A rental firm lends robotics sets to schools by the week. It needs a small wheeled robot with a turning head that pupils of twelve and over build from a kit, wire, program and take apart again. Each set is rebuilt many times a year by people new to it, so joints must keep their hold and no pupil may need solder or glue. Leads will be plugged in wrongly: one turned end for end must do no harm. Pupils add parts of their own, so spare fixing places are welcome. The firm changes worn batteries itself.

The robot drives on level classroom floors and tables, indoors and dry. It follows a taped line, measures its own travel and looks about for obstacles. Some 1,000 kits are wanted a year.

Its electronics must keep to the formats of the firm's other kits, so that they can be swapped:
- a controller and two add-on boards of the Arduino R3 pattern, 68.6 x 53.3 mm
- an HC-SR04 rangefinder, 45 x 20 mm, with two 16 mm cans 26 mm apart
- two lesson modules, 25.4 mm square, with screw notches at the corners, centred on a 24.8 mm square

| Need | Target or limit |
|---|---|
| Storage box, built and wired, head any way round | 220 x 150 x 180 mm |
| Mass | 550 g at most |
| Speed on a level floor | 0.15 m/s at least |
| Joint between tables to cross | 1 mm step |
| Steps in which travel is measured | 20 mm at most |
| Black line to follow | up to 50 mm wide |
| Head turn, each way from ahead | 80° at least |
| Average draw when driving | 3.3 W at 5 V |
| Driving time on a charge | 2 h |
| Hand force to close any joint | 120 N at most |
| Builds and strips | 50 |
| Pull on any part that sticks out | 10 N |

# The design

**What the brief comes down to**

At 550 g the robot weighs 5.4 N. I take half of that on the nose as the worst case. With sliding friction of 0.3 and rolling drag of 0.03, driving takes 0.3 x 2.7 + 0.03 x 5.4 = 1.0 N. The harder demands are fifty rebuilds and a 10 N pull on whatever a pupil grabs.

**A body that can be rebuilt**

1. *Toothed flat plates on one grid.* A moulded shell would leave little to build, and brackets would add a screw to every corner. Teeth and square holes of 5 mm on a 10 mm pitch let plates join edge to edge or edge to face, and unused holes take pupils' parts. The robot needs 36 plates of 21 kinds.

2. *Solid PVC, not foamed.* Foam would save over 100 g, by estimate, but its cells crush and the grip fades with each rebuild. Solid sheet doesn't forgive a tight fit, so the fit is made in the teeth:
   - Toothed plates are skimmed to 4.9 mm and have 0.06 mm of room in a 4.96 mm hole, so thickness never grips.
   - Tooth flanks stand clear, except where two rounded beads cross, 0.04 mm tight.
   - Tooth tips have a 0.3 mm lead-in.

   I estimate 10 to 13 N a tooth. The longest edge, an upright's seven teeth, then takes up to 7 x 13 = 91 N. The rear wall takes twelve teeth, the bay side fitted last and the head's back ten each, and an upright meets other plates at its front edge too, so these are pushed home one side at a time.

**Driving and measuring the way**

3. *Two driven wheels and a skid.* Four wheels would scrub sideways in every turn, and a swivelling castor would kick the nose aside on reversing. The axle stands 55 mm behind the skid's middle. Two keels, curved to a 50 mm radius, touch the floor. On a 12.4 mm radius the climb over a 1 mm step would take about 2.7 N x tan 40° = 2.3 N, more than the motors' steady 1.6 N. The curve ends 1.6 mm above the floor, and the two cross ribs that tie the keels end 2.5 mm above it, so only the curve meets a table joint.

4. *N20 gearmotors, 100:1.* The driver's bridges drop 1.4 V of the 5 V, which leaves 72 rpm, 0.025 N m steady and 0.06 N m stalled.
   - On a 31 mm wheel radius, two motors pull 2 x 0.025 / 0.031 = 1.6 N steadily, against 1.0 N needed.
   - Free speed is 0.23 m/s. At 1.0 N each motor gives about 0.015 N m, a quarter of stall, so speed falls to about 0.17 m/s.
   - To lift the wheels over a 1 mm step against the skid's drag takes 2.7 N x 7.8 mm + 0.8 N x 30 mm = 0.045 N m from both, against 0.05 N m.

   Each can sits in windows in the upright and the bay's side, which take the torque on its flats. The gearbox stops on a step in the upright, and a 9 mm washer clamps its rear plate there. The wheel overhangs on the gearbox's plain output bush, its middle 11 mm from the gearbox's front.

5. *Wheels of two discs round an O-ring.* The discs pinch a 6 mm cord in a 5.2 mm groove, so the tyre needs no glue. An aluminium hub takes the grub screw, whose thread would soon wear in PVC.

6. *Reflective sensors that read the wheels' inner faces.* Six black and six white fields give a step each π x 62 / 12 = 16.2 mm. At the sensor's radius each field is 9 mm wide, as wide as the sensor's spot, so finer fields would blur. One channel per wheel doesn't tell direction; the software takes that from the motor command.

7. *Line sensors in the paws, 70 mm apart.* They straddle a 50 mm line with 10 mm to spare on each side. Their plates use the bay side's lowest row of holes, which puts the lenses 20 mm above the floor. The couplers are rated for 15 mm at most, so their emitters get 37 mA.

**A head that looks round**

8. *The head sits straight on a 9 g servo.* A separate turntable bearing would spare the servo but add height and parts. If all of an 80 g head lay 40 mm out, reaching 50°/s in 0.1 s would take about 0.001 N m, against 0.045 N m steady. The servo hangs from a shelf, and a guide 20 mm lower backs its foot. The horn lies in a pocket in the head's floor. The price is that every knock on the head goes through the servo's plastic spline. For a 10 N pull that proves too dear, so the bearing must come after all.

9. *The standard modules serve as eyes and ears.* The rangefinder's cans look through the face. The ears carry an infrared receiver and an LED, and lap over the head's upper corners.

**Boards, battery and wiring**

10. *Boards upright behind the rear wall.* A board is 68.6 mm long and the deck 55 mm, and the neck already stands there. Behind the wall the sensor ports face rearward, within reach. This puts weight behind the axle and lightens the nose.

11. *A 2 Ah pouch cell, boosted to 5 V.* The cell holds 7.4 Wh; at 90% efficiency and 3.3 W it lasts 2.0 h. Both motors, the servo and the logic at their worst draw 2 x 0.22 + 0.7 + 0.3 = 1.4 A, against the converter's 2 A. The cell hangs under its board on a stretch-release strip whose tab ends at the bay's open front.

12. *Loose leads with the supply in the middle.* A three-pin plug turned round should then do no harm. The rangefinder has its supply at one end of four pins, where a turned plug would reverse it, so its lead has two-row plugs with one row empty. In the boxed port a turned plug meets only dead pins, and the head's back won't close over one. The port also has a resettable fuse, and a transistor guards the battery terminal. Head leads hang in long loops behind the head. The left paw's lead passes through the 2.9 mm gap beneath it, the right one's beside the neck.

**Making, at 1,000 kits a year**

- Plates: routed from PVC sheet. Twenty-one moulds would be hard to justify at this volume, and routing lets a tooth fit be corrected. The cutter leaves round reliefs of 1.2 mm radius in inner corners. Five kinds are also tapped.
- Hubs: turned from 6061-T6, then drilled and tapped.
- Wheel stickers: die-cut PET, a black star on a white ring.
- Boards: FR4, etched and soldered before they reach the kit.
- Bought: gearmotors, servo, rangefinder, cell, O-rings, connectors and screws.

**Assembly**

1. Push the ribs into the keels and the skid into the floor.
2. Close the bay's sides round floor, power module and deck.
3. Screw the servo to its shelf, build the neck round it and push it into the deck.
4. Push on the rear wall, then hips, shoulders and the uprights with their motors and sensors.
5. Fit the wheels, which stay assembled between hires, and the paws.
6. Screw on the controller and stack the driver board. Screw the motor and battery wires into its terminals before the connector board covers them.
7. Centre the servo and screw on the head's floor. Plug the rangefinder's lead in behind the face and pass its free end through the slot in the back. Add the face with the top, the back, then each side with its ear. Pinch each against the head's far side, so that no push passes through the servo.
8. Plug in the other leads and the rangefinder's free end, the cell's last.

To change the cell, unplug it from below, pull the tab and slide it out at the front. To reach the horn's screw, pull off the ears, then the face with the top.

**Check against the brief**

The model that follows still lacks the changes asked for in this table, at the head, the battery and the rangefinder's pins, and no kit may go out until all are in.

| Target | Verdict |
|---|---|
| Box | Met: about 196 mm long with the head square to the side and leads at rest, 125 wide, 155 high |
| Mass | Met by estimate: 470 g, which leaves 80 g for the bearing, clutch, plug guard, larger cell and its case asked for below |
| Speed | Met by calculation: 0.17 m/s |
| 1 mm step | To be tested: the paws clear the floor by 2 mm, and the skid's climb takes 2.7 N x (tan 28° + 0.03) = 1.5 N with the wheels' drag, against the motors' steady 1.6 N, but the tyres need a friction of 1.5 / 2.7 = 0.56 for that, and about 0.6 for their own climb against the skid's drag |
| Travel steps | Met: 16.2 mm |
| Line | To be tested: the sensors work beyond their rated distance and need trimming to floor and light; if the contrast at 20 mm is too weak, the paws must hold them at least 5 mm lower |
| Head turn | To be tested: the servo turns 90° each way, but the horn may sit half a tooth of its 21-tooth spline off centre, 8.6°, which leaves 81° on one side. The servo's true range has to be measured, and a servo of wider range chosen if it falls short; the leads' slack is to be tested |
| Draw | To be tested: 0.65 A x 5 V = 3.3 W, estimated |
| Driving time | To be tested: 2.0 h leaves no margin, and an aged cell will fall short. The battery's hard case must take a larger cell, still to be sized |
| Push | To be tested: 91 N estimated for the longest edge, and 8 x 13 = 104 N for the neck's eight teeth in the deck |
| 50 rebuilds | To be tested: small threads in PVC will wear before the teeth, and must get metal inserts or nuts if they don't last |
| 10 N pull | Missed at the head: 10 N x 62 mm = 0.62 N m on an ear's tip, and I expect the spline to yield near 0.35. The robot must be lifted by its body. The head needs a turntable bearing against tilt, and a clutch at the horn that holds the servo's 0.13 N m but slips little above it, since the gears behind the spline may strip before it yields, which is to be tested; the box leaves 25 mm of height for them. Elsewhere to be tested |
| Turned plug | To be tested: the pin order keeps the three-pin leads' supply from being reversed, and dead pins protect the rangefinder's port. A turned servo plug puts the servo's ground on pin 8, though; the current there has to be worked out, and limited by a resistor if it is too high. The module's own pins are bare and must stay so; there a turned plug overlaps the edge of the slot in the head's back by 1.8 mm, so the back won't go on. This guards the rangefinder only if the head is closed before the cell, or a lead to the controller's USB socket or jack, is plugged in. Pupils won't always keep to that order, so a keyed guard, held by the module's screws, must let the plug on one way only |
| Battery change | Missed: the old cell slides out at the front, which is still to be tested, but the new one has to be pressed up against its strip inside the bay. Pressed hard, or pierced by a screwdriver through the open front, the pouch can catch fire: it must go into a hard case that slides in and latches there, with room to swell |

design.py (build123d, millimetres) builds the pieces and their assembly, and ends with product, the parts list, where each made piece names the folder of its shop programs. Its other words: bodies: what moves as one, the first standing still; joins: how the copies of a body hold; joints: a tree, each at 0 in the pose drawn; holds_by: the pair that keeps a setting, or hand, or load; stops: copies that meet at the end of a range; rolls: how it runs on the floor; cables: drawn only; order: each copy with the way it comes from, and how far; show: about six seconds of the product at work; along: threaded on before the wire is fixed; yearly: how many are made in a year; spec: the ratings, loads, sizes and flows of such a product; drives: what moves each axis. Part 1 of 2:

FILE: design.py
"""A two-wheeled teaching robot of toothed PVC plates, with a head that pans.

x runs to the robot's left, y to its rear. Copy 1 of a pair is the left one.
"""
import functools
import math

from build123d import *


CELL = 5  # sheet as sold, tooth, notch and hole
PITCH = 2 * CELL
THICK = 4.9  # toothed plates are skimmed, so that no fit hangs on the sheet's +-0.2
# Solid PVC doesn't crush as foam does, so flanks touch only where two rounded beads cross: about 12 N to push a tooth home
GRIP = 0.02  # a bead's crest stands so far proud of its cell
BEAD_R, BEAD_H = 0.8, 0.1  # across each flank of a tooth
LEAD_IN = 0.3  # chamfer at a tooth's tip
SLOT = CELL - 2 * GRIP  # a notch or hole, from crest to crest
NOTCH_W = SLOT + 2 * BEAD_H
RELIEF_R = 1.2  # the cutter's round relief in inner corners
RELIEF_IN = 0.65  # its centre, from both sides of the corner
DECK_Z = 44.5  # mid-plane of the bay's deck, the lattice's level 0
M3_CLEAR = 3.2
RIM_THREAD, SENSOR_THREAD, SERVO_THREAD, SONAR_THREAD = 3, 2.5, 2, 1.6  # metric, tapped through the plates
THREAD_PITCH = {3: 0.5, 2.5: 0.45, 2: 0.4, 1.6: 0.35}
PILOT_22 = 1.8  # for 2.2 mm tapping screws

# Wheel drive: N20 gearmotor, 100:1
AXLE_Y = 14 * CELL
MOTOR_X = 44  # the gearbox's front
MOTOR_W, MOTOR_H = 12, 10
GEARBOX_L, CAN_L = 9, 15
GEARBOX_PLATE = 0.8
MOTOR_PLAY = 0.15  # can and gearbox slip into their windows
GEARBOX_SEAT = 7 * CELL + THICK / 2 - MOTOR_X + GEARBOX_L  # depth of its step in the upright
KEEPER_D, KEEPER_T, KEEPER_PLAY = 9, 0.8, 0.4  # ISO 7093 washer that clamps the gearbox's rear plate into the step
KEEPER_BELOW = 8.2  # its screw, from the axle
KEEPER_SEAT = GEARBOX_SEAT - GEARBOX_PLATE
STEP_RELIEF_IN = (1.1, 0.3)  # its reliefs spare the thin side walls
SHAFT_D, SHAFT_FLAT, SHAFT_L = 3, 2.5, 10
TAG_APART, TAG_L = 8, 3  # the motor's solder tags
HUB_D, HUB_T, HUB_GAP = 18, 5, 1
HUB_BORE = 3.02
HUB_BREAK = 0.3
GRUB_L = 6
HUB_PCD, RIM_PCD = 13, 44
SCREW_ANGLE = 45  # the first screw of each circle, from the wheel's x
DISC_D = 55
TYRE_BORE, TYRE_CORD = 50, 6
AXLE_Z = TYRE_BORE / 2 + TYRE_CORD
UPRIGHT_MOTOR, UPRIGHT_SENSOR = (0, AXLE_Z - DECK_Z - CELL), (0, 2 * CELL)  # from the middle of the upright
UPRIGHT_KEEPER = (0, UPRIGHT_MOTOR[1] - KEEPER_BELOW)
TYRE_SEAT = TYRE_BORE + 0.4  # the tyre is stretched on
TYRE_GROOVE = 5.2  # the two discs pinch it by 13 %
SPOKES, SPOKE_W, SPOKE_L, SPOKE_R = 12, 4.2, 10, 18
SPOKE_RELIEF_IN = 0.8
STICKER_D, STICKER_T = 52, 0.2  # covers the slots against room light
STICKER_BORE = HUB_D + 0.4  # the hub centres it
STICKER_HOLE = 3.6  # spares the rim screws' tips, which clock it
SECTORS, SECTOR_ROOT, SECTOR_CORNER = 6, 12.5, 0.5  # black ones; each field is 9 wide where it is read, as wide as the sensor's spot
WHEEL_TURN = 13 - SCREW_ANGLE

# Skid
SKID_R, SKID_L, RIB_R = 50, 24.8, 11.5  # the keels' curve ends 1.6 above the floor, higher than a 1 mm step
RIB_DEEP = 9.5  # the ribs end inside the keels' curve, so that only the curve meets an edge
SKID_H = DECK_Z - 6 * CELL - THICK / 2

# Neck: 9 g servo, its output toward the front
SERVO_L, SERVO_W = 22.8, 12.2
SERVO_AXIS = 6.1  # output from the nearer end of the case
SERVO_UP, SERVO_DOWN = 6.8, 15.9  # case above and below the ears' underside
SERVO_EARS, SERVO_EAR_T, SERVO_HOLES = 32.3, 2.5, 27.8
SERVO_COLLAR_D, SERVO_COLLAR_H = 11.6, 4
SERVO_LEAD_Z = 4 - SERVO_DOWN
SERVO_PLAY = 0.5  # in its windows
SERVO_SPACER = (4, 2.2, 1)  # outside, bore and length; between each ear and the shelf
LEAD_NOTCH = (5, 3)  # in the guide
SPLINE_D, SPLINE_H, SPLINE_TEETH, SPLINE_TAPPED = 4.8, 3, 21, 4.5
HORN_HUB, HORN_H, HORN_WEB, HORN_ARM_T = 7.2, 3.7, 1.2, 1.5
HORN_REACH, HORN_TIP_R = 13, 2
HORN_PLAY = 0.15  # in its pocket
M2_CLEAR = 2.4
SERVO_OFF = SERVO_L / 2 - SERVO_AXIS
NECK_Y = 7 * CELL - SERVO_OFF
SERVO_Z = DECK_Z + 6 * CELL - THICK / 2 - SERVO_SPACER[2] - SERVO_EAR_T
SPLINE_TOP = SERVO_UP + SERVO_COLLAR_H + SPLINE_H
HEAD_Z = SERVO_Z + SPLINE_TOP + HORN_WEB - HORN_H
PAN = 18

# Boards and their 2.54 mm connectors
PCB_T = 1.6
PIN_PITCH, PIN, PIN_HOLE = 2.54, 0.64, 1
PIN_OUT, PIN_TAIL = 6, 3
CONTACT = PIN - 0.02  # a socket's springs grip the pin
ANGLED_RISE = 4.1  # axis of an angled header's pins over the board
PLUG_L, PLUG_T, CRIMP_DEEP = 14, 2.5, 3
WIRE_D, SERVO_WIRE_D = 1.3, 1.1

# Head: HC-SR04 rangefinder and two Troyka modules
EYE_Y = -CELL  # below the middle of the face
EYE_D, EYE_L, EYE_APART, EYE_BREAK = 16, 13, 26, 0.4
EYE_PLAY = 0.6  # takes up the scatter of the cans' size and pitch
SONAR_W, SONAR_H = 45, 20
SONAR_HOLES, SONAR_HOLE_D = (41, 17), 2
SONAR_PINS_Y, SONAR_CRYSTAL_Y = 8, -8
PIN_SLOT, CRYSTAL_SLOT = (11.5, 3.6), (11.5, 4.6)
PLUG_SLOT = (13, 4 + PIN_PITCH)  # in the head's back; it has room for the plug's empty row only below the pins
MODULE = 25.4  # Troyka module standard
MODULE_PLAY = 0.4
MODULE_SCREWS = 24.8
MODULE_ROW = 3 * PIN_PITCH
EAR_WINDOW, EAR_WINDOW_R = 22, 4  # leaves a ledge behind the module
RECEIVER_PINS_Y, RECEIVER_LEG = 4, 1.2
RECEIVER_SPARE_Y, RECEIVER_TIES, TIE_D = -5.2, [(-5.3, 0), (5.3, 0)], 2.4  # holes for a receiver that lies the other way, and for a tie over it
LED_SPARE = [*[(side * x, y) for side in (-1, 1) for x in (PIN_PITCH, 6.2) for y in (-PIN_PITCH, PIN_PITCH)],
             *[(side * x, 0) for side in (-1, 1) for x in (3.8, 7.5)], *[(-9.1, (n - 1.5) * PIN_PITCH) for n in range(4)]]  # holes for other kinds of LED

# Line sensors; along each board from its screw
SENSOR_L, SENSOR_W = 35, 10.2
SENSOR_WINDOW, SENSOR_WINDOWS_APART = (6.6, 12), 21.5
COUPLER = (5.8, 10.2, 7)  # TCRT5000; it stands 2 proud of its plate, 20 from the floor or 10 from the wheel, and its emitter's current is raised to suit
COUPLER_Y = -11.4
COUPLER_PINS = (PIN_PITCH, 5.5)
CLIP_HOLE, CLIPS_APART = 2.5, 3.8  # for its two snap-in clips
COUPLER_PEG = (2.45, -4.65)  # at the emitter's end, from the side of the lenses; it keys the coupler to its board
SENSOR_PINS_Y = 5.6

# Board stack: outline, sockets and holes of the Arduino R3 standard, x from the USB end
STACK_OUTLINE = [(0, 0), (66.04, 0), (66.04, 2.54), (68.58, 5.08), (68.58, 37.85), (66.04, 40.39), (66.04, 51.82), (64.52, 53.34), (0, 53.34)]
STACK_W = 53.34
STACK_HOLES = [(13.97, 2.54), (15.24, 50.8), (66.04, 7.62), (66.04, 35.56)]
SOCKETS = {"power": (8, 36.83, 2.54), "analogue": (6, 57.15, 2.54), "digital high": (10, 30.23, 50.8), "digital low": (8, 54.61, 50.8)}  # ways, middle
SOCKET_H, SOCKET_DEEP, STACK_TAIL = 8.5, 6.4, 10.5
STACK_PITCH = SOCKET_H + STACK_TAIL - SOCKET_DEEP
STACK_TOP = DECK_Z + 39
BOARD_SPACER = (5, 2.7, 3)  # outside, bore and length; under the controller
STACK_Y = 16 * CELL + THICK / 2 + BOARD_SPACER[2]
TERMINAL, TERMINAL_PITCH, TERMINAL_HOLE, TERMINAL_MOUTH_Z = (7, 7.4, 8.5), 3.5, 1.2, 2.6
TERMINALS = {"left motor": (4, 14), "right motor": (4, 26), "battery": (4, 47)}
PORTS = 4  # three-pin ports in a block; signal, supply and ground lie along y
PORT_BLOCKS = {"A0-A3": (54.61, 11.43), "P8-P11": (36.83, 41.91), "P0-P3": (57.15, 41.91)}
SONAR_PORT = (8, 17)  # middle of its live row
BOXED, BOXED_ROOM = (17.8, 8.9, 9), (15.2, 6.5)  # its header; the second row is dead, and the box keeps a turned plug from sitting one row off
JUMPER_AT = (21.59, 2.54)
JUMPER_BLOCK, JUMPER_BLOCK_AT = 4, (49.53, 44.45)  # joins pins 4 to 7 to the bridges
JACK_PEG, JACK_PEG_D = (2.4, 10.4), 1.6  # locates the barrel jack

# Power module
POWER_W, POWER_L = 44.6, 55
POWER_Y = 6 * CELL
TAB_SPAN, TAB_W, TABS_APART = 52, 5.3, 4 * PITCH  # the tabs are shut into the lower reliefs of their holes
POWER_Z = DECK_Z - 2 * CELL - SLOT / 2
SWITCH, SWITCH_AT, SWITCH_THROW = (11, 5, 3.4), (-6.5, -25), 2
SLIDER = (7, 2.4)
POUCH = (34, 52, 10)  # cell 103450
POUCH_AT, POUCH_TAPE_L, PAD_T = (5, -21), 4, 1
PAD, PULL_TAB = (25, 40), (12, 10.5, 0.3)  # stretch-release strip; its tab ends at the bay's open front
CELL_PORT = (0, 26.4)  # mouth of the cell's socket, at the board's rear edge, where fingers reach it from under the rear body
PH_WAYS, PH_PITCH, PH_PIN, PH_AXIS = 5, 2, 0.5, 2.6  # JST PH: two contacts for minus, the thermistor, two for plus
PH_SOCKET, PH_ROOM, PH_KEY, PH_PLAY = (13.9, 6, 5.5), (11, 4.8, 3.5), 6.4, 0.1
PH_GRIP = (11.8, 2, 4.5)  # the plug's end, outside the socket
OUTPUT_PADS = [(-17, 24.5), (-13.5, 24.5)]
WIRE_HOLE = 1.2

ON_FLOOR = (Align.CENTER, Align.CENTER, Align.MIN)
HANGING = (Align.CENTER, Align.CENTER, Align.MAX)
UNDERSIDE, UPPERSIDE = Plane.XY.offset(-THICK / 2), Plane.XY.offset(THICK / 2)  # of a toothed plate


# ---------------------------------------------------------------- sketches of the lattice

@functools.cache
def cutout(w, h, inset_x=RELIEF_IN, inset_y=RELIEF_IN):
    """A rectangular opening with a round relief in each corner."""
    with BuildSketch() as sketch:
        Rectangle(w, h)
        with GridLocations(w - 2 * inset_x, h - 2 * inset_y, 2, 2):
            Circle(RELIEF_R)
    return sketch.sketch


@functools.cache
def lattice_hole():
    """Four round reliefs, and between them four rounded crests that take a tooth either way round."""
    relief = Vector(SLOT / 2 - RELIEF_IN, SLOT / 2 - RELIEF_IN)
    crest_r = (RELIEF_IN ** 2 + relief.Y ** 2 - RELIEF_R ** 2) / (2 * (RELIEF_R - RELIEF_IN))
    blend = relief + (Vector(SLOT / 2 + crest_r, 0) - relief).normalized() * RELIEF_R
    quarter = [Vector(blend.X, -blend.Y), Vector(SLOT / 2, 0), blend, relief + relief.normalized() * RELIEF_R]
    points = [p.rotate(Axis.Z, turn) for turn in range(0, 360, 90) for p in quarter]
    with BuildSketch() as sketch:
        with BuildLine():
            for n in range(0, len(points), 2):
                ThreePointArc(points[n], points[n + 1], points[(n + 2) % len(points)])
        make_face()
    return sketch.sketch


@functools.cache
def notch(deep=SLOT, corner=False):
    """The room between two teeth, or at a plate's corner, about the line of their tips. Each flank has a bead and a lead-in."""
    w, h = (THICK + NOTCH_W, THICK + NOTCH_W) if corner else (NOTCH_W, THICK + deep)
    room = cutout(w, h, RELIEF_IN + BEAD_H, RELIEF_IN + BEAD_H * corner)
    with BuildSketch() as sketch:
        add(room)
        with PolarLocations(w / 2, 4 if corner else 2):
            RegularPolygon(LEAD_IN, 4)
            with Locations(*[(BEAD_R - BEAD_H, side * THICK / 2) for side in (-1, 1)]):
                Circle(BEAD_R, mode=Mode.SUBTRACT)
    return sketch.sketch


def lattice(nx, ny, hole=lambda x, y: True):
    """A plate of nx by ny teeth, with a hole at each place of its grid that hole() allows."""
    w, h = nx * PITCH + THICK, ny * PITCH + THICK
    xs, ys = ([(n - (teeth - 2) / 2) * PITCH for n in range(teeth - 1)] for teeth in (nx, ny))
    notches = [Location((x, side * h / 2)) for x in xs for side in (-1, 1)] + [Location((side * w / 2, y), 90) for y in ys for side in (-1, 1)]
    holes = [(x, y) for x in xs for y in ys if hole(x, y)]
    corner, gap, square = notch(corner=True), notch(), lattice_hole()
    with BuildSketch() as sketch:
        Rectangle(w, h)
        with GridLocations(w, h, 2, 2):
            add(corner, mode=Mode.SUBTRACT)
        with Locations(*notches):
            add(gap, mode=Mode.SUBTRACT)
        if holes:
            with Locations(*holes):
                add(square, mode=Mode.SUBTRACT)
    return sketch.sketch


def no_holes(x, y):
    return False


def plain_plate(nx, ny):
    outline = lattice(nx, ny)
    with BuildPart() as plate:
        with BuildSketch(UNDERSIDE):
            add(outline)
        extrude(amount=THICK)
    return plate.part


def can_section(play=0):
    """The N20 motor's can: a round with two flats."""
    with BuildSketch() as sketch:
        Circle((MOTOR_W + play) / 2)
        Rectangle(2 * MOTOR_W, MOTOR_H + play, mode=Mode.INTERSECT)
    return sketch.sketch


def can_window():
    """Carries the can, and takes its torque on the flats."""
    section = can_section(MOTOR_PLAY)
    with BuildSketch() as sketch:
        add(section)
        fillet([v for v in sketch.vertices() if abs(v.Y) > 1], RELIEF_R)
    return sketch.sketch


def gearbox_step():
    """Stops the motor in the upright."""
    return Pos(UPRIGHT_MOTOR) * cutout(MOTOR_W + MOTOR_PLAY, MOTOR_H + MOTOR_PLAY, *STEP_RELIEF_IN)


def keeper_seat():
    """Sinks the keeper to the level of the gearbox's rear plate."""
    with BuildSketch() as sketch:
        with Locations(UPRIGHT_KEEPER):
            Circle((KEEPER_D + KEEPER_PLAY) / 2)
    return sketch.sketch


def sensor_seat():
    """Two windows and a screw hole for a line sensor."""
    with BuildSketch() as sketch:
        with GridLocations(0, SENSOR_WINDOWS_APART, 1, 2):
            RectangleRounded(*SENSOR_WINDOW, RELIEF_R)
        Circle(SENSOR_THREAD / 2)
    return sketch.sketch


def horn_outline(play=0):
    """The servo's horn: a hub and two tapered arms."""
    hub, tip = HORN_HUB / 2 + play, HORN_TIP_R + play
    sin = (hub - tip) / HORN_REACH
    cos = math.sqrt(1 - sin ** 2)
    flank = [(hub * sin, hub * cos), (HORN_REACH + tip * sin, tip * cos)]
    half = flank + [(x, -y) for x, y in flank[::-1]]
    with BuildSketch() as sketch:
        Polygon(*(half + [(-x, -y) for x, y in half])[::-1], align=None)
        Circle(hub)
        with GridLocations(2 * HORN_REACH, 0, 2, 1):
            Circle(tip)
    return sketch.sketch


# ---------------------------------------------------------------- plates of the body

def make_bay_deck():
    return plain_plate(5, 5)


def make_bay_side():
    motor = (AXLE_Y - 8 * CELL, AXLE_Z - DECK_Z + 3 * CELL)  # it runs on to the rear wall and holds the motor's tail
    outline, window = lattice(8, 3, lambda x, y: x != motor[0]), can_window()
    with BuildPart() as plate:
        with BuildSketch(UNDERSIDE):
            add(outline)
            with Locations(motor):
                add(window, mode=Mode.SUBTRACT)
        extrude(amount=THICK)
    return plate.part


def make_rear_wall():
    pilots = [(STACK_W / 2 - y, STACK_TOP - x - DECK_Z - CELL) for x, y in STACK_HOLES]  # for the controller
    outline = lattice(7, 8, lambda x, y: all(math.dist((x, y), p) > CELL for p in pilots))
    with BuildPart() as plate:
        with BuildSketch(UNDERSIDE):
            add(outline)
            with Locations(*pilots):
                Circle(PILOT_22 / 2, mode=Mode.SUBTRACT)
        extrude(amount=THICK)
    return plate.part


def make_upright():
    outline, seat, window, step, recess = lattice(2, 7, no_holes), sensor_seat(), can_window(), gearbox_step(), keeper_seat()
    with BuildPart() as plate:
        with BuildSketch(UNDERSIDE):
            add(outline)
            with Locations(UPRIGHT_SENSOR):
                add(seat, mode=Mode.SUBTRACT)
            with Locations(UPRIGHT_MOTOR):
                add(window, mode=Mode.SUBTRACT)
            with Locations(UPRIGHT_KEEPER):
                Circle(M3_CLEAR / 2, mode=Mode.SUBTRACT)
        extrude(amount=THICK)
        with BuildSketch(UPPERSIDE):
            add(step)
        extrude(amount=-GEARBOX_SEAT, mode=Mode.SUBTRACT)
        with BuildSketch(UPPERSIDE):
            add(recess)
        extrude(amount=-KEEPER_SEAT, mode=Mode.SUBTRACT)
    return plate.part


def make_shoulder():
    return plain_plate(2, 2)


def make_hip():
    return plain_plate(1, 3)


def make_neck_side():
    return plain_plate(5, 3)


def make_small_plate():
    """The neck's front and the head's sides."""
    return plain_plate(2, 3)


def servo_window():
    return cutout(SERVO_W + SERVO_PLAY, SERVO_L + SERVO_PLAY)


def make_servo_shelf():
    """The neck's top, from which the servo hangs."""
    outline, window = lattice(3, 4, no_holes), servo_window()
    with BuildPart() as plate:
        with BuildSketch(UNDERSIDE):
            add(outline)
            add(window, mode=Mode.SUBTRACT)
            with GridLocations(0, SERVO_HOLES, 1, 2):
                Circle(SERVO_THREAD / 2, mode=Mode.SUBTRACT)
        extrude(amount=THICK)
    return plate.part


def make_servo_guide():
    """Stiffens the neck, and backs the servo's foot against a knock on the head."""
    outline, window = lattice(3, 4, no_holes), servo_window()
    with BuildPart() as plate:
        with BuildSketch(UNDERSIDE):
            add(outline)
            add(window, mode=Mode.SUBTRACT)
            with Locations((0, -(SERVO_L + SERVO_PLAY) / 2)):
                RectangleRounded(LEAD_NOTCH[0], 2 * LEAD_NOTCH[1], RELIEF_R, mode=Mode.SUBTRACT)
        extrude(amount=THICK)
    return plate.part


def make_paw_plate():
    outline, seat = lattice(2, 5, no_holes), sensor_seat()
    with BuildPart() as plate:
        with BuildSketch(UNDERSIDE):
            add(outline)
            add(seat, mode=Mode.SUBTRACT)
        extrude(amount=THICK)
    return plate.part


def make_paw_side():
    return plain_plate(3, 3)


def make_skid_keel():
    lap = notch(deep=THICK + 2 * CELL)
    with BuildPart() as plate:
        with BuildSketch(UNDERSIDE) as outline:
            with Locations((0, SKID_R - SKID_H)):
                Circle(SKID_R)
            with Locations((0, THICK)):
                Rectangle(SKID_L, 2 * SKID_R, align=(Align.CENTER, Align.MAX), mode=Mode.INTERSECT)  # three teeth for the floor
            chamfer(outline.vertices().group_by(Axis.Y)[-1], LEAD_IN)
            with Locations((-CELL, THICK), (CELL, THICK)):
                add(lap, mode=Mode.SUBTRACT)
        extrude(amount=THICK)
    return plate.part


def make_skid_rib():
    lap = cutout(SLOT, 2 * PITCH)
    with BuildPart() as plate:
        with BuildSketch(UNDERSIDE):
            Circle(RIB_R)
            Rectangle(2 * RIB_R, RIB_DEEP, align=(Align.CENTER, Align.MAX), mode=Mode.INTERSECT)
            with Locations((-CELL, -CELL - PITCH), (CELL, -CELL - PITCH)):
                add(lap, mode=Mode.SUBTRACT)
        extrude(amount=THICK)
    return plate.part


# ---------------------------------------------------------------- plates of the head

def make_face_plate():
    outline = lattice(6, 4, lambda x, y: y == PITCH)
    with BuildPart() as plate:
        with BuildSketch(UNDERSIDE):
            add(outline)
            with Locations((0, EYE_Y)):
                with GridLocations(EYE_APART, 0, 2, 1):
                    Circle((EYE_D + EYE_PLAY) / 2, mode=Mode.SUBTRACT)
                with GridLocations(*SONAR_HOLES, 2, 2):
                    Circle(SONAR_THREAD / 2, mode=Mode.SUBTRACT)  # the rangefinder is screwed on from behind
                with Locations((0, SONAR_PINS_Y)):
                    SlotOverall(*PIN_SLOT, mode=Mode.SUBTRACT)
                with Locations((0, SONAR_CRYSTAL_Y)):
                    SlotOverall(*CRYSTAL_SLOT, mode=Mode.SUBTRACT)
        extrude(amount=THICK)
        front = plate.faces().sort_by(Axis.Z)[-1]
        chamfer([e for e in front.edges().filter_by(GeomType.CIRCLE) if e.radius > CELL], EYE_BREAK)
    return plate.part


def make_head_back():
    outline = lattice(6, 4, lambda x, y: y != 0 or abs(x) > PITCH)
    with BuildPart() as plate:
        with BuildSketch(UNDERSIDE):
            add(outline)
            with Locations((0, EYE_Y + SONAR_PINS_Y - PIN_PITCH / 2)):
                RectangleRounded(*PLUG_SLOT, RELIEF_R, mode=Mode.SUBTRACT)  # alike from both faces, so a plate turned over still keys the plug
        extrude(amount=THICK)
    return plate.part


def make_head_top():
    return plain_plate(5, 2)


def make_head_floor():
    outline, pocket = lattice(5, 2, no_holes), horn_outline(HORN_PLAY)
    with BuildPart() as plate:
        with BuildSketch(UNDERSIDE):
            add(outline)
            Circle(M2_CLEAR / 2, mode=Mode.SUBTRACT)
        extrude(amount=THICK)
        with BuildSketch(UPPERSIDE):
            add(pocket)  # keys the head to the horn
        extrude(amount=-HORN_H, mode=Mode.SUBTRACT)
    return plate.part


def make_ear():
    outline = lattice(4, 4, no_holes)
    with BuildPart() as plate:
        with BuildSketch(UNDERSIDE):
            add(outline)
            RectangleRounded(EAR_WINDOW, EAR_WINDOW, EAR_WINDOW_R, mode=Mode.SUBTRACT)
            with GridLocations(MODULE_SCREWS, MODULE_SCREWS, 2, 2):
                Circle(M3_CLEAR / 2, mode=Mode.SUBTRACT)
        extrude(amount=THICK)
        with BuildSketch(UPPERSIDE):
            Rectangle(MODULE + MODULE_PLAY, MODULE + MODULE_PLAY)
            with GridLocations(MODULE_SCREWS, MODULE_SCREWS, 2, 2):
                Circle(M3_CLEAR / 2)
        extrude(amount=-PCB_T, mode=Mode.SUBTRACT)
    return plate.part


# ---------------------------------------------------------------- wheels

def wheel_disc(rim_hole):
    """Half a wheel: its rebate is half of the tyre's groove."""
    spoke = cutout(SPOKE_L, SPOKE_W, SPOKE_RELIEF_IN, SPOKE_RELIEF_IN)
    with BuildPart() as disc:
        with BuildSketch(Plane.XY.offset(-CELL / 2)):
            Circle(DISC_D / 2)
            Circle(M3_CLEAR / 2, mode=Mode.SUBTRACT)
            with PolarLocations(SPOKE_R, SPOKES):
                add(spoke, mode=Mode.SUBTRACT)
            with PolarLocations(HUB_PCD / 2, 4, SCREW_ANGLE):
                Circle(M3_CLEAR / 2, mode=Mode.SUBTRACT)
            with PolarLocations(RIM_PCD / 2, 4, SCREW_ANGLE):
                Circle(rim_hole / 2, mode=Mode.SUBTRACT)
        extrude(amount=CELL)
        with BuildSketch(Plane.XY.offset(CELL / 2)):
            Circle(DISC_D)
            Circle(TYRE_SEAT / 2, mode=Mode.SUBTRACT)
        extrude(amount=-TYRE_GROOVE / 2, mode=Mode.SUBTRACT)
    return disc.part


def make_inner_disc():
    return wheel_disc(RIM_THREAD)


def make_outer_disc():
    return wheel_disc(M3_CLEAR)


def make_hub():
    with BuildPart() as hub:
        Cylinder(HUB_D / 2, HUB_T, align=ON_FLOOR)
        Hole(HUB_BORE / 2)
        chamfer(hub.edges().filter_by(GeomType.CIRCLE), HUB_BREAK)
        with PolarLocations(HUB_PCD / 2, 4, SCREW_ANGLE):
            Hole(3 / 2)  # M3
        with BuildSketch(Plane.XZ):
            with Locations((0, HUB_T / 2)):
                Circle(3 / 2)  # M3, for the grub screw on the shaft's flat
        extrude(amount=-HUB_D, mode=Mode.SUBTRACT)
    return hub.part


def make_sticker_backing():
    with BuildPart() as backing:
        with BuildSketch():
            Circle(STICKER_D / 2)
            Circle(STICKER_BORE / 2, mode=Mode.SUBTRACT)
            with PolarLocations(RIM_PCD / 2, 4, SCREW_ANGLE):
                Circle(STICKER_HOLE / 2, mode=Mode.SUBTRACT)
        extrude(amount=STICKER_T)
    return backing.part


def sector_corners():
    """Once round the black sectors."""
    radii = (SECTOR_ROOT, STICKER_D / 2)
    return [tuple(Vector(r, 0).rotate(Axis.Z, 180 * n / SECTORS))[:2] for n in range(2 * SECTORS) for r in radii[::-1 if n % 2 else 1]]


def make_encoder_sticker():
    with BuildPart() as sticker:
        with BuildSketch() as star:
            Polygon(*sector_corners(), align=None)
            fillet(star.vertices(), SECTOR_CORNER)
            Circle(STICKER_BORE / 2, mode=Mode.SUBTRACT)
            with PolarLocations(RIM_PCD / 2, 4, SCREW_ANGLE):
                Circle(STICKER_HOLE / 2, mode=Mode.SUBTRACT)
        extrude(amount=STICKER_T)
    return sticker.part


def make_tyre():
    with BuildPart() as tyre:
        Torus((TYRE_BORE + TYRE_CORD) / 2, TYRE_CORD / 2)
    return tyre.part


# ---------------------------------------------------------------- bare boards

def pins(ways, at=(0, 0), rows=1):
    """Places of a connector's pins: ways along x, rows along y."""
    return [(at[0] + (n - (ways - 1) / 2) * PIN_PITCH, at[1] + (r - (rows - 1) / 2) * PIN_PITCH) for n in range(ways) for r in range(rows)]


def coupler_pins(at=(0, 0)):
    return [(at[0] + sx * COUPLER_PINS[0] / 2, at[1] + sy * COUPLER_PINS[1] / 2) for sx, sy in ((-1, -1), (1, -1), (1, 1), (-1, 1))]


def coupler_holes():
    """Places and sizes of a sensor board's holes for the clips and the peg of the coupler beneath it."""
    return [*[((side * CLIPS_APART / 2, COUPLER_Y), CLIP_HOLE) for side in (-1, 1)], ((-COUPLER_PEG[0], COUPLER_Y + COUPLER_PEG[1]), PIN_HOLE)]


def ph_pins():
    return [(n - (PH_WAYS - 1) / 2) * PH_PITCH for n in range(PH_WAYS)]


def terminal_pins(at=(0, 0)):
    return [(at[0], at[1] + side * TERMINAL_PITCH / 2) for side in (-1, 1)]


def sonar_port_pins():
    return [(SONAR_PORT[0] + row * PIN_PITCH, SONAR_PORT[1] + x) for x, _ in pins(4) for row in (0, 1)]


def stack_board(more_pins=(), terminals=(), pegs=()):
    with BuildPart() as board:
        with BuildSketch():
            Polygon(*STACK_OUTLINE, align=None)
            with Locations(*STACK_HOLES):
                Circle(M3_CLEAR / 2, mode=Mode.SUBTRACT)
            with Locations(*[p for ways, *at in SOCKETS.values() for p in pins(ways, at)], *pins(3, JUMPER_AT), *more_pins):
                Circle(PIN_HOLE / 2, mode=Mode.SUBTRACT)
            for at in terminals:
                with Locations(*terminal_pins(at)):
                    Circle(TERMINAL_HOLE / 2, mode=Mode.SUBTRACT)
            for at in pegs:
                with Locations(at):
                    Circle(JACK_PEG_D / 2, mode=Mode.SUBTRACT)
        extrude(amount=PCB_T)
    return board.part


def make_controller_board():
    return stack_board(pegs=[JACK_PEG])


def make_driver_board():
    return stack_board(pins(JUMPER_BLOCK, JUMPER_BLOCK_AT, 2), TERMINALS.values())


def make_connector_board():
    return stack_board([p for at in PORT_BLOCKS.values() for p in pins(PORTS, at, 3)] + sonar_port_pins())


def make_power_board():
    with BuildPart() as board:
        with BuildSketch() as outline:
            Rectangle(POWER_W, POWER_L)
            with GridLocations(0, TABS_APART, 1, 2):
                Rectangle(TAB_SPAN, TAB_W)
            fillet([v for v in outline.vertices() if abs(v.Y) < POWER_L / 2 - 1], 0.5)
            with Locations(*OUTPUT_PADS):
                Circle(WIRE_HOLE / 2, mode=Mode.SUBTRACT)
        extrude(amount=PCB_T)
    return board.part


def module_board(part_pins, ties=()):
    with BuildPart() as board:
        with BuildSketch():
            Rectangle(MODULE, MODULE)
            with GridLocations(MODULE_SCREWS, MODULE_SCREWS, 2, 2):
                Circle(M3_CLEAR / 2, mode=Mode.SUBTRACT)
            with Locations(*pins(3, (0, MODULE_ROW)), *pins(3, (0, -MODULE_ROW)), *part_pins):
                Circle(PIN_HOLE / 2, mode=Mode.SUBTRACT)
            for at in ties:
                with Locations(at):
                    Circle(TIE_D / 2, mode=Mode.SUBTRACT)
        extrude(amount=PCB_T)
    return board.part


def make_led_board():
    return module_board(pins(2) + LED_SPARE)


def make_receiver_board():
    return module_board(pins(3, (0, RECEIVER_PINS_Y)) + pins(3, (0, RECEIVER_SPARE_Y)), RECEIVER_TIES)


def sensor_board(header_y):
    with BuildPart() as board:
        with BuildSketch():
            RectangleRounded(SENSOR_W, SENSOR_L, 1)
            Circle(M3_CLEAR / 2, mode=Mode.SUBTRACT)
            with Locations(*pins(3, (0, header_y)), *coupler_pins((0, COUPLER_Y))):
                Circle(PIN_HOLE / 2, mode=Mode.SUBTRACT)
            for at, d in coupler_holes():
                with Locations(at):
                    Circle(d / 2, mode=Mode.SUBTRACT)
        extrude(amount=PCB_T)
    return board.part


def make_line_board():
    return sensor_board(-SENSOR_PINS_Y)


def make_encoder_board():
    return sensor_board(SENSOR_PINS_Y)


# ---------------------------------------------------------------- bought: gearmotor (front on z = 0, shaft up)

GEAR_PINS = [(-3.3, -1.2), (3.3, 1.2)]
GEARBOX_POSTS = [(4.7, -3.7), (-4.7, 3.7)]
GEARBOX_LEVELS = [0, -4.6, GEARBOX_PLATE - GEARBOX_L]  # tops of the three plates


def gear(teeth, module=0.25):
    """A fine spur gear or spline, in outline."""
    steps = [(0, -1.2), (0.25, 1), (0.5, 1), (0.75, -1.2)]
    with BuildSketch() as sketch:
        Polygon(*[(module * (teeth / 2 + rise) * math.cos(a), module * (teeth / 2 + rise) * math.sin(a))
                  for n in range(teeth) for part, rise in steps for a in [(n + part) * math.tau / teeth]], align=None)
    return sketch.sketch


def make_motor_can():
    section = Pos(0, 0, -GEARBOX_L) * can_section()
    with BuildPart() as can:
        extrude(section, -CAN_L)
        chamfer(can.edges().group_by(Axis.Z)[0], 0.4)  # the end cap's edge leads it in
        with Locations((0, 0, -GEARBOX_L - CAN_L)):
            Cylinder(2.5, 1, align=HANGING)  # rear bush
            with GridLocations(TAG_APART, 0, 2, 1):
                Box(0.4, 1.8, TAG_L, align=HANGING)
    return can.part


def make_gearbox():
    with BuildPart() as frame:
        with Locations(*[(0, 0, z) for z in GEARBOX_LEVELS]):
            Box(MOTOR_W, MOTOR_H, GEARBOX_PLATE, align=HANGING)
        with Locations(*GEARBOX_POSTS):
            Cylinder(1, GEARBOX_L, align=HANGING)
        Cylinder(2, 0.8, align=ON_FLOOR)  # output bush
        Cylinder(SHAFT_D / 2 + 0.03, 2 * GEARBOX_PLATE + 1, mode=Mode.SUBTRACT)
    return frame.part


def make_gear_train():
    wheel, pinion = gear(18), gear(8)
    with BuildPart() as train:  # compound gears on two pins, between the plates
        for at in GEAR_PINS:
            for top, bottom in zip(GEARBOX_LEVELS, GEARBOX_LEVELS[1:]):
                extrude(Pos(*at, bottom) * pinion, top - GEARBOX_PLATE - bottom)
                extrude(Pos(*at, bottom + 0.3) * wheel, 0.8)
    return train.part


def make_motor_shaft():
    last_gear = Pos(0, 0, -2.6) * gear(16)
    with BuildPart() as shaft:
        with Locations((0, 0, -2)):
            Cylinder(SHAFT_D / 2, SHAFT_L + 2, align=ON_FLOOR)
        chamfer(shaft.edges().sort_by(Axis.Z)[-1], 0.3)
        with Locations((0, SHAFT_FLAT, HUB_GAP)):
            Box(SHAFT_D, SHAFT_D, SHAFT_L, align=ON_FLOOR, mode=Mode.SUBTRACT)
        extrude(last_gear, 1.6)
    return shaft.part


# ---------------------------------------------------------------- bought: servo (ears' underside on z = 0, lead toward -y)

def spline():
    return gear(SPLINE_TEETH, SPLINE_D / (SPLINE_TEETH + 2))


def make_servo_case():
    with BuildPart() as case:
        with BuildSketch(Plane.XY.offset(-SERVO_DOWN)):
            with Locations((0, SERVO_OFF)):
                RectangleRounded(SERVO_W, SERVO_L, 0.6)
        extrude(amount=SERVO_DOWN + SERVO_UP)
        with BuildSketch():
            with Locations((0, SERVO_OFF)):
                RectangleRounded(SERVO_W, SERVO_EARS, 1)
                with GridLocations(0, SERVO_HOLES, 1, 2):
                    Circle(SERVO_THREAD / 2, mode=Mode.SUBTRACT)
        extrude(amount=SERVO_EAR_T)
        with BuildSketch(Plane.XY.offset(SERVO_UP)):
            Circle(SERVO_COLLAR_D / 2)
            with Locations((0, 6.6)):
                Circle(2.8)  # cover of the third gear
        extrude(amount=SERVO_COLLAR_H)
        with Locations((0, 0, SERVO_UP + SERVO_COLLAR_H)):
            Hole(SPLINE_D / 2 + 0.05, SERVO_COLLAR_H)
        with Locations((0, -SERVO_AXIS, SERVO_LEAD_Z)):
            Box(4, 2, 1.7, mode=Mode.SUBTRACT)  # where the lead comes out
    return case.part


def make_servo_output():
    teeth = Pos(0, 0, SPLINE_TOP) * spline()
    with BuildPart() as output:
        with Locations((0, 0, SERVO_UP + 0.05)):
            Cylinder(SPLINE_D / 2, SERVO_COLLAR_H, align=ON_FLOOR)
        extrude(teeth, -SPLINE_H)
        with Locations((0, 0, SPLINE_TOP)):
            Hole(2 / 2, SPLINE_TAPPED)  # M2
    return output.part


def make_servo_horn():
    arms, socket = Pos(0, 0, HORN_H) * horn_outline(), spline()
    with BuildPart() as horn:
        Cylinder(HORN_HUB / 2, HORN_H, align=ON_FLOOR)
        extrude(arms, HORN_ARM_T, dir=(0, 0, -1))
        extrude(socket, HORN_H - HORN_WEB, mode=Mode.SUBTRACT)
        Hole(M2_CLEAR / 2)
        with Locations(*[(side * x, 0) for side in (-1, 1) for x in (7, 10, HORN_REACH)]):
            Hole(0.5)
    return horn.part


# ---------------------------------------------------------------- bought: rangefinder (the board's front on z = 0)

def make_sonar_board():
    with BuildPart() as board:
        with BuildSketch():
            Rectangle(SONAR_W, SONAR_H)
            with GridLocations(*SONAR_HOLES, 2, 2):
                Circle(SONAR_HOLE_D / 2, mode=Mode.SUBTRACT)
            with Locations(*pins(4, (0, SONAR_PINS_Y))):
                Circle(PIN_HOLE / 2, mode=Mode.SUBTRACT)
        extrude(amount=-PCB_T)
        with Locations(*[(x, -2, -PCB_T) for x in (-15, 0, 15)]):
            Box(3.9, 8.7, 1.5, align=HANGING)  # driver, timer and amplifier
    return board.part


def make_sonar_can():
    with BuildPart() as can:
        Cylinder(EYE_D / 2, EYE_L, align=ON_FLOOR)
        fillet(can.edges().sort_by(Axis.Z)[-1], 0.7)
        with Locations((0, 0, EYE_L)):
            Hole(EYE_D / 2 - 1.4, 2)
    return can.part


def make_sonar_mesh():
    with BuildPart() as mesh:
        Cylinder(EYE_D / 2 - 1.4, 1.4, align=ON_FLOOR)
    return mesh.part


def make_sonar_crystal():
    with BuildPart() as crystal:
        with BuildSketch():
            SlotOverall(10.2, 3.7)
        extrude(amount=4)
        fillet(crystal.edges().group_by(Axis.Z)[-1], 0.5)
    return crystal.part


# ---------------------------------------------------------------- bought: parts on the boards (the board's face on z = 0)

def legs(places, down, up=0, side=PIN):
    with BuildPart() as posts:
        with Locations(*[(x, y, -down) for x, y in places]):
            Box(side, side, down + up, align=ON_FLOOR)
    return posts.part


def make_led():
    leads = legs(pins(2), 4, side=0.5)
    with BuildPart() as led:
        Cylinder(5 / 2, 8.6, align=ON_FLOOR)
        fillet(led.edges().sort_by(Axis.Z)[-1], 2.45)
        Cylinder(5.8 / 2, 1, align=ON_FLOOR)
        add(leads)
    return led.part


def make_receiver():
    leads = legs(pins(3), PIN_TAIL, 1.5, side=0.5)
    with BuildPart() as receiver:  # laid on its back, its legs bent down
        with Locations((0, -RECEIVER_LEG - 3.5)):
            Box(6, 7, 3.6, align=ON_FLOOR)
            with Locations((0, -0.5, 3.3)):
                Sphere(2.3)
        with Locations(*[(x, -RECEIVER_LEG / 2, 1) for x, _ in pins(3)]):
            Box(0.5, RECEIVER_LEG, 0.5, align=ON_FLOOR)
        add(leads)
    return receiver.part


def make_coupler():
    leads = legs(coupler_pins(), PIN_TAIL, side=0.5)
    with BuildPart() as coupler:
        with BuildSketch() as outline:
            Rectangle(*COUPLER[:2])
            chamfer(outline.vertices().group_by(Axis.Y)[-1], 1.6)  # the detector's end
        extrude(amount=COUPLER[2] - 1.5)
        Box(COUPLER[0], 1, COUPLER[2], align=ON_FLOOR)  # wall between emitter and detector
        with GridLocations(0, 4.6, 1, 2):
            Cylinder(1.5, COUPLER[2], align=ON_FLOOR)
        fillet([e for e in coupler.edges().filter_by(GeomType.CIRCLE).group_by(Axis.Z)[-1]], 1.2)
        with GridLocations(CLIPS_APART + 1, 0, 2, 1):
            Box(0.8, 1.4, PIN_TAIL, align=HANGING)  # clips, their barbs left off
        with Locations(COUPLER_PEG):
            Cylinder(0.35, 1, align=HANGING)
        add(leads)
    return coupler.part


def header_bar(ways, rows=1):
    room = legs(pins(ways, rows=rows), 0, PIN_PITCH, CONTACT)
    with BuildPart() as bar:
        Box(ways * PIN_PITCH, rows * PIN_PITCH, PIN_PITCH, align=ON_FLOOR)
        add(room, mode=Mode.SUBTRACT)
    return bar.part


def header_pins(ways, rows=1):
    return legs(pins(ways, rows=rows), PIN_TAIL, PIN_PITCH + PIN_OUT)


def make_angled_pins():
    posts = legs(pins(3), PIN_TAIL, ANGLED_RISE + PIN / 2)
    with BuildPart() as bent:
        add(posts)
        with Locations(*[(x, 0, ANGLED_RISE) for x, _ in pins(3)]):
            Box(PIN, PIN_PITCH / 2 + PIN_OUT, PIN, align=(Align.CENTER, Align.MIN, Align.CENTER))
    return bent.part


def socket_strip(ways):
    with BuildPart() as strip:
        Box(ways * PIN_PITCH, PLUG_T, SOCKET_H, align=ON_FLOOR)
        with Locations(*[(x, y, SOCKET_H) for x, y in pins(ways)]):
            Box(CONTACT, CONTACT, SOCKET_DEEP, align=HANGING, mode=Mode.SUBTRACT)
            Box(1.3, 1.3, 0.5, align=HANGING, mode=Mode.SUBTRACT)  # leads the pin in
    return strip.part


def socket(ways, tail):
    strip, tails = socket_strip(ways), legs(pins(ways), tail)
    with BuildPart() as whole:
        add(strip)
        add(tails)
    return whole.part


def plug(ways):
    with BuildPart() as housing:
        Box(ways * PIN_PITCH, PLUG_T, PLUG_L, align=ON_FLOOR)
        with Locations(*pins(ways)):
            Box(CONTACT, CONTACT, PIN_OUT, align=ON_FLOOR, mode=Mode.SUBTRACT)
            with Locations((0, 0, PLUG_L)):
                Box(1.8, 1.8, CRIMP_DEEP, align=HANGING, mode=Mode.SUBTRACT)  # the wire's way to its crimp
            with Locations((0, PLUG_T / 2, 5)):
                Box(1.4, 0.8, 2.5, mode=Mode.SUBTRACT)  # window of the contact's latch
    return housing.part


def make_sonar_plug():
    """A two-row housing with one row empty, which keys it."""
    live = plug(4)
    with BuildPart() as housing:
        add(live)
        with Locations((0, -PLUG_T / 2)):
            Box(4 * PIN_PITCH, PIN_PITCH, PLUG_L, align=(Align.CENTER, Align.MAX, Align.MIN))
        with Locations(*[(x, -PIN_PITCH) for x, _ in pins(4)]):
            Box(1.8, 1.8, PLUG_L, align=ON_FLOOR, mode=Mode.SUBTRACT)
    return housing.part


def make_boxed_bar():
    room = legs(pins(4, rows=2), 0, PIN_PITCH, CONTACT)
    with BuildPart() as bar:  # its keyway left off
        Box(*BOXED, align=ON_FLOOR)
        with Locations((0, 0, PIN_PITCH)):
            Box(*BOXED_ROOM, BOXED[2], align=ON_FLOOR, mode=Mode.SUBTRACT)
        add(room, mode=Mode.SUBTRACT)
    return bar.part


def make_cell_socket():
    with BuildPart() as shell:  # its mouth on y = 0, toward +y
        Box(*PH_SOCKET, align=(Align.CENTER, Align.MAX, Align.MIN))
        with Locations((0, 0, PH_AXIS)):
            Box(*PH_ROOM, align=(Align.CENTER, Align.MAX, Align.CENTER), mode=Mode.SUBTRACT)
            Box(PH_KEY, PH_ROOM[1], PH_SOCKET[2], align=(Align.CENTER, Align.MAX, Align.MIN), mode=Mode.SUBTRACT)  # keyway
        with Locations(*[(x, -PH_ROOM[1], PH_AXIS) for x in ph_pins()]):
            Box(PH_PIN, 3.4, PH_PIN, align=(Align.CENTER, Align.MIN, Align.CENTER))
        with Locations(*[(x, -PH_SOCKET[1]) for x in ph_pins()]):
            Box(PH_PIN, 2.6, 0.3, align=(Align.CENTER, Align.MAX, Align.MIN))  # solder tails
    return shell.part


def make_cell_plug():
    wide, deep, high = PH_ROOM
    with BuildPart() as housing:  # as it sits in the socket, its axis on z = 0
        Box(wide - PH_PLAY, deep, high - PH_PLAY, align=(Align.CENTER, Align.MAX, Align.CENTER))
        Box(PH_KEY - PH_PLAY, deep, PH_GRIP[2] / 2, align=(Align.CENTER, Align.MAX, Align.MIN))  # key
        chamfer(housing.faces().sort_by(Axis.Y)[0].edges(), 0.2)
        Box(*PH_GRIP, align=(Align.CENTER, Align.MIN, Align.CENTER))
        with Locations(*[(x, -deep) for x in ph_pins()]):
            Box(PH_PIN - 0.02, 3.6, PH_PIN - 0.02, align=(Align.CENTER, Align.MIN, Align.CENTER), mode=Mode.SUBTRACT)  # its springs grip the pins
        with Locations(*[(x, 0) for x in ph_pins()]):
            Box(1.5, PH_GRIP[1], 1.8, align=(Align.CENTER, Align.MIN, Align.CENTER), mode=Mode.SUBTRACT)  # the wire's way to its crimp
    return housing.part


def make_jumper():
    posts = header_pins(3)
    with BuildPart() as jumper:  # a three-pin header with a cap on two of its pins
        Box(3 * PIN_PITCH, PIN_PITCH, PIN_PITCH, align=ON_FLOOR)
        with Locations((PIN_PITCH / 2, 0, PIN_PITCH)):
            Box(2 * PIN_PITCH - 0.2, PLUG_T - 0.2, PIN_OUT, align=ON_FLOOR)
        add(posts)
    return jumper.part


def make_jumper_block():
    posts = header_pins(JUMPER_BLOCK, 2)
    with BuildPart() as block:  # a two-row header with a cap across each pair
        Box(JUMPER_BLOCK * PIN_PITCH, 2 * PIN_PITCH, PIN_PITCH, align=ON_FLOOR)
        with Locations(*[(x, y, PIN_PITCH) for x, y in pins(JUMPER_BLOCK)]):
            Box(PLUG_T - 0.2, 2 * PIN_PITCH - 0.2, PIN_OUT, align=ON_FLOOR)
        add(posts)
    return block.part


def make_terminal():
    deep, wide, high = TERMINAL
    leads = legs(terminal_pins(), PIN_TAIL, side=0.8)
    with BuildPart() as block:
        Box(deep, wide, high, align=ON_FLOOR)
        chamfer(block.edges().filter_by(Axis.Y).group_by(Axis.Z)[-1], 1.2)
        for _, y in terminal_pins():
            with Locations((0, y, high)):
                Hole(1.4, 1.5)  # the screw's head lies in it
            with Locations((0, y, high - 1.5)):
                Box(2.6, 0.5, 1, mode=Mode.SUBTRACT)
            with Locations((-deep / 2, y, TERMINAL_MOUTH_Z)):
                Box(deep, 2.4, 2.8, mode=Mode.SUBTRACT)
        add(leads)
    return block.part


def make_switch_body():
    with BuildPart() as body:
        Box(*SWITCH, align=ON_FLOOR)
        with Locations((0, -SWITCH[1] / 2, SWITCH[2] / 2)):
            Box(SLIDER[0] + SWITCH_THROW, 3, SLIDER[1] + 0.1, mode=Mode.SUBTRACT)
    return body.part


def make_switch_slider():
    with BuildPart() as slider:
        with Locations((0, 0.6 - SWITCH[1] / 2, SWITCH[2] / 2)):
            Box(SLIDER[0], 1.7, SLIDER[1])
            with Locations((0, -1.3, 0)):
                Box(2, 1.2, 2)
    return slider.part


# ---------------------------------------------------------------- bought: cell (its taped end toward -y, its top on z = 0)

def make_cell():
    with BuildPart() as pouch:
        with BuildSketch(Plane.XZ):
            RectangleRounded(POUCH[0], POUCH[2], 3, align=(Align.CENTER, Align.MAX))
        extrude(amount=POUCH_TAPE_L - POUCH[1])
    return pouch.part


def make_cell_tape():
    with BuildPart() as tape:
        with BuildSketch(Plane.XZ):
            RectangleRounded(POUCH[0], POUCH[2], 3, align=(Align.CENTER, Align.MAX))
        extrude(amount=POUCH_TAPE_L)
        fillet(tape.faces().sort_by(Axis.Y)[0].edges(), 2)
    return tape.part


def make_cell_pad():
    with BuildPart() as pad:
        Box(*PAD, PAD_T, align=ON_FLOOR)
        with Locations((0, -PAD[1] / 2)):
            Box(*PULL_TAB, align=(Align.CENTER, Align.MAX, Align.MIN))
    return pad.part


# ---------------------------------------------------------------- bought: fasteners

def pan_screw(d, length, head_d, head_h, tip_l, tip_d):
    """A pan head with a cross recess; the face that bears lies on z = 0."""
    with BuildPart() as screw:
        with BuildSketch(Plane.XZ):
            with BuildLine():
                Polyline((0.28 * head_d, head_h), (0, head_h), (0, -length), (tip_d / 2, -length), (d / 2, tip_l - length), (d / 2, 0), (head_d / 2, 0), (head_d / 2, 0.45 * head_h))
                RadiusArc((head_d / 2, 0.45 * head_h), (0.28 * head_d, head_h), -0.35 * head_d)
            make_face()
        revolve(axis=Axis.Z)
        for plane in (Plane.XZ, Plane.YZ):
            with BuildSketch(plane):
                Polygon((-0.1 * head_d, 0.3 * head_h), (0.1 * head_d, 0.3 * head_h), (0.28 * head_d, head_h), (-0.28 * head_d, head_h), align=None)
            extrude(amount=0.06 * head_d, both=True, mode=Mode.SUBTRACT)
    return screw.part


def make_grub_screw():
    with BuildPart() as screw:
        Cylinder(3 / 2, GRUB_L, align=HANGING)
        chamfer(screw.edges().sort_by(Axis.Z)[0], 0.36)
        with BuildSketch():
            RegularPolygon(1.5 / 2, 6, major_radius=False)
        extrude(amount=-2, mode=Mode.SUBTRACT)
    return screw.part


def make_nut():
    with BuildPart() as nut:  # M3
        with BuildSketch(Plane.XZ):
            Polygon((1.5, 0), (2.75, 0), (3.2, 0.36), (3.2, 2.04), (2.75, 2.4), (1.5, 2.4), align=None)
        revolve(axis=Axis.Z)
        with BuildSketch():
            RegularPolygon(5.5 / 2, 6, major_radius=False)
        extrude(amount=2.4, mode=Mode.INTERSECT)
    return nut.part


def make_keeper():
    with BuildPart() as washer:
        Cylinder(KEEPER_D / 2, KEEPER_T, align=ON_FLOOR)
        Hole(M3_CLEAR / 2)
    return washer.part


def spacer(outside, bore, length):
    with BuildPart() as sleeve:
        Cylinder(outside / 2, length, align=ON_FLOOR)
        chamfer(sleeve.edges().filter_by(GeomType.CIRCLE), 0.2)
        Hole(bore / 2)
    return sleeve.part


# ---------------------------------------------------------------- where things lie

FACING_FRONT, FACING_LEFT = Plane.XZ.location, Plane.YZ.location
FLIP, ABOUT = Rot(0, 180, 0), Rot(0, 0, 180)
QUARTER = Rot(0, 0, 90)
TOP = Pos(0, 0, PCB_T)  # a board's upper face
SIDES = (1, -1)  # left, right


def cell(i, j, k):
    """The middle of a cell of the body's lattice."""
    return Pos(i * CELL, j * CELL, DECK_Z + k * CELL)


HEAD = Pos(0, NECK_Y, HEAD_Z) * Rot(0, 0, PAN)


def head_cell(i, j, k):
    """The middle of a cell of the head's lattice; level 0 is its floor."""
    return HEAD * Pos(i * CELL, j * CELL, k * CELL + THICK / 2)


def outward(side):
    return FACING_LEFT if side > 0 else ABOUT * FACING_LEFT


SERVO = Pos(0, NECK_Y, SERVO_Z)
MOTORS = [Pos(side * MOTOR_X, AXLE_Y, AXLE_Z) * outward(side) for side in SIDES]
KEEPERS = [motor * Pos(0, -KEEPER_BELOW, GEARBOX_PLATE - GEARBOX_L) for motor in MOTORS]
SHAFTS = [motor * Rot(0, 0, WHEEL_TURN) for motor in MOTORS]

WHEELS = [shaft * Pos(0, 0, HUB_GAP + HUB_T + CELL) for shaft in SHAFTS]  # between the two discs
SONAR = head_cell(0, -2, 4) * FACING_FRONT * Pos(0, EYE_Y, -THICK / 2)
EARS = [head_cell(8 * side, 0, 10) * FACING_FRONT for side in SIDES]
MODULES = [ear * Pos(0, 0, THICK / 2 - PCB_T) for ear in EARS]  # receiver, LED
EAR_SCREWS = [at * TOP * Pos(-side * corner * MODULE_SCREWS / 2, corner * MODULE_SCREWS / 2) for side, at in zip(SIDES, MODULES) for corner in SIDES]
SERVO_SCREWS = [SERVO * Pos(0, SERVO_OFF + side * SERVO_HOLES / 2) for side in SIDES]
LINE_SENSORS = [cell(7 * side, 2, -4) * Pos(0, 0, THICK / 2) for side in SIDES]
ENCODERS = [cell(7 * side, 14, 3) * outward(-side) * Pos(0, 0, THICK / 2) for side in SIDES]
POWER = Pos(0, POWER_Y, POWER_Z)
CELL_SOCKET = POWER * TOP * Pos(CELL_PORT)
CELL_PLUG = CELL_SOCKET * Pos(0, 0, PH_AXIS)
BATTERY = POWER * Pos(*POUCH_AT, -PAD_T)
STACK = [Plane((STACK_W / 2, STACK_Y + n * STACK_PITCH, STACK_TOP), (0, 0, -1), (0, 1, 0)).location for n in range(3)]  # controller, driver, connector

MODULE_HEADERS = [module * Pos(0, y) * FLIP for module in MODULES for y in (-MODULE_ROW, MODULE_ROW)]
ANGLED_HEADERS = [*[at * TOP * Pos(0, -SENSOR_PINS_Y) * ABOUT for at in LINE_SENSORS], *[at * TOP * Pos(0, SENSOR_PINS_Y) for at in ENCODERS]]
SONAR_HEADERS = [SONAR * Pos(0, SONAR_PINS_Y, -PCB_T) * FLIP, STACK[2] * TOP * Pos(SONAR_PORT) * QUARTER]
BOXED_HEADER = SONAR_HEADERS[1] * Pos(0, -PIN_PITCH / 2)  # between its two rows
SEATED = Pos(0, 0, PIN_PITCH)  # a plug on a straight header


def port(block, n):
    """A plug on the connector board."""
    return STACK[2] * TOP * Pos(pins(PORTS, PORT_BLOCKS[block])[n]) * QUARTER * SEATED


def socket_places(boards, ways):
    return [STACK[n] * TOP * Pos(x, y) for n in boards for count, x, y in SOCKETS.values() if count == ways]


SENSOR_PLUGS = [at * Pos(0, PIN_PITCH / 2, ANGLED_RISE) * Rot(-90, 0, 0) * ABOUT for at in ANGLED_HEADERS]
EAR_PLUGS = [at * SEATED for at in MODULE_HEADERS[::2]]
PORT_PLUGS = {"left line": port("A0-A3", 0), "right line": port("A0-A3", 1), "left encoder": port("P8-P11", 2), "right encoder": port("P8-P11", 1),
              "receiver": port("P0-P3", 0), "LED": port("P0-P3", 2), "servo": port("P8-P11", 3)}
SONAR_PLUGS = [at * SEATED for at in SONAR_HEADERS]


# ---------------------------------------------------------------- wiring

UP, DOWN, LEFT, RIGHT, FRONT, REAR = (0, 0, 1), (0, 0, -1), (1, 0, 0), (-1, 0, 0), (0, -1, 0), (0, 1, 0)
SIGNAL_LEAD, POWER_LEAD = ("yellow", "red", "black"), ("black", "red")  # signal, supply, ground; minus, plus


def mouths(at, places, way=UP):
    """Where each wire of a lead leaves a part, and which way."""
    return [((at * Pos(p)).position, (at * Pos(way)).position - at.position) for p in places]


def plug_mouths(at, order=1, ways=3):
    return mouths(at, [(x, y, PLUG_L - CRIMP_DEEP) for x, y in pins(ways)[::order]])


def terminal_mouths(name):
    return mouths(STACK[1] * TOP, [(x, y, TERMINAL_MOUTH_Z) for x, y in terminal_pins(TERMINALS[name])], RIGHT)


def tag_mouths(motor):
    return mouths(motor, [(side * TAG_APART / 2, 0, -GEARBOX_L - CAN_L - TAG_L) for side in SIDES], DOWN)


def lead(colours, start, route, end, body="body", across=LEFT, d=WIRE_D):
    """Wires side by side along a route, whose first place moves with the body that they start on. Where they hang apart, the route has a place for each."""
    wires = []
    for n, (colour, (first, out), (last, back)) in enumerate(zip(colours, start, end)):
        aside = Vector(across) * d * (n - (len(colours) - 1) / 2)
        places = [first, *[Vector(p[n]) if isinstance(p, list) else Vector(p) + aside for p in route], last]
        ways = [out, *[(b - a).normalized() + (c - b).normalized() for a, b, c in zip(places, places[1:], places[2:])], -back]
        wires.append({"d": d, "finish": f"{colour} plastic", "through": [
            [body if k < 2 else "body", [round(v, 2) for v in place], [round(v, 3) for v in way.normalized()]] for k, (place, way) in enumerate(zip(places, ways))]})
    return wires


CABLES = [
    # Line sensors: up from the paws, and back under the head
    *lead(SIGNAL_LEAD, plug_mouths(SENSOR_PLUGS[0]),
          [(35.5, -17.5, 38), (35, -11, 52), (30.5, 2, 64), (25, 15, 74.5), (20, 28, 78.2), (10, 44, 78.2), (6, 54, 78.2), (2, 66, 79.5), (-1, 72, 89), (-3, 82, 96),
           (-5, 106, 96), (-3, 130, 80), (4, 141, 54), (13, 139, 36)], plug_mouths(PORT_PLUGS["left line"])),
    *lead(SIGNAL_LEAD, plug_mouths(SENSOR_PLUGS[1]),
          [[(-40, -18, 37.5), (-38, -17.5, 37), (-39, -20, 38)], [(-41, -13, 50), (-39, -11, 48), (-42, -13, 51)], [(-38, -1.5, 59), (-35, 2, 58), (-38, -4, 64)],
           [(-29, 26, 66), (-30, 26, 58.5), (-29, 20, 70.5)], (-24, 50, 74.5), (-20, 65, 79), (-16, 73, 90), (-13, 83, 97), (-11, 106, 97), (-8, 130, 80), (-2, 144, 52), (11, 141, 32)],
          plug_mouths(PORT_PLUGS["right line"])),
    # Wheel encoders
    *lead(SIGNAL_LEAD, plug_mouths(SENSOR_PLUGS[2], -1), [(24, 73, 90), (13, 86, 99), (2, 110, 96), (-8, 132, 76), (-14, 138, 52)], plug_mouths(PORT_PLUGS["left encoder"], -1), across=RIGHT),
    *lead(SIGNAL_LEAD, plug_mouths(SENSOR_PLUGS[3], -1), [(-26.5, 73, 90), (-26, 85, 97), (-25, 110, 93), (-22, 130, 77), (-17, 137, 55)], plug_mouths(PORT_PLUGS["right encoder"], -1), across=RIGHT),
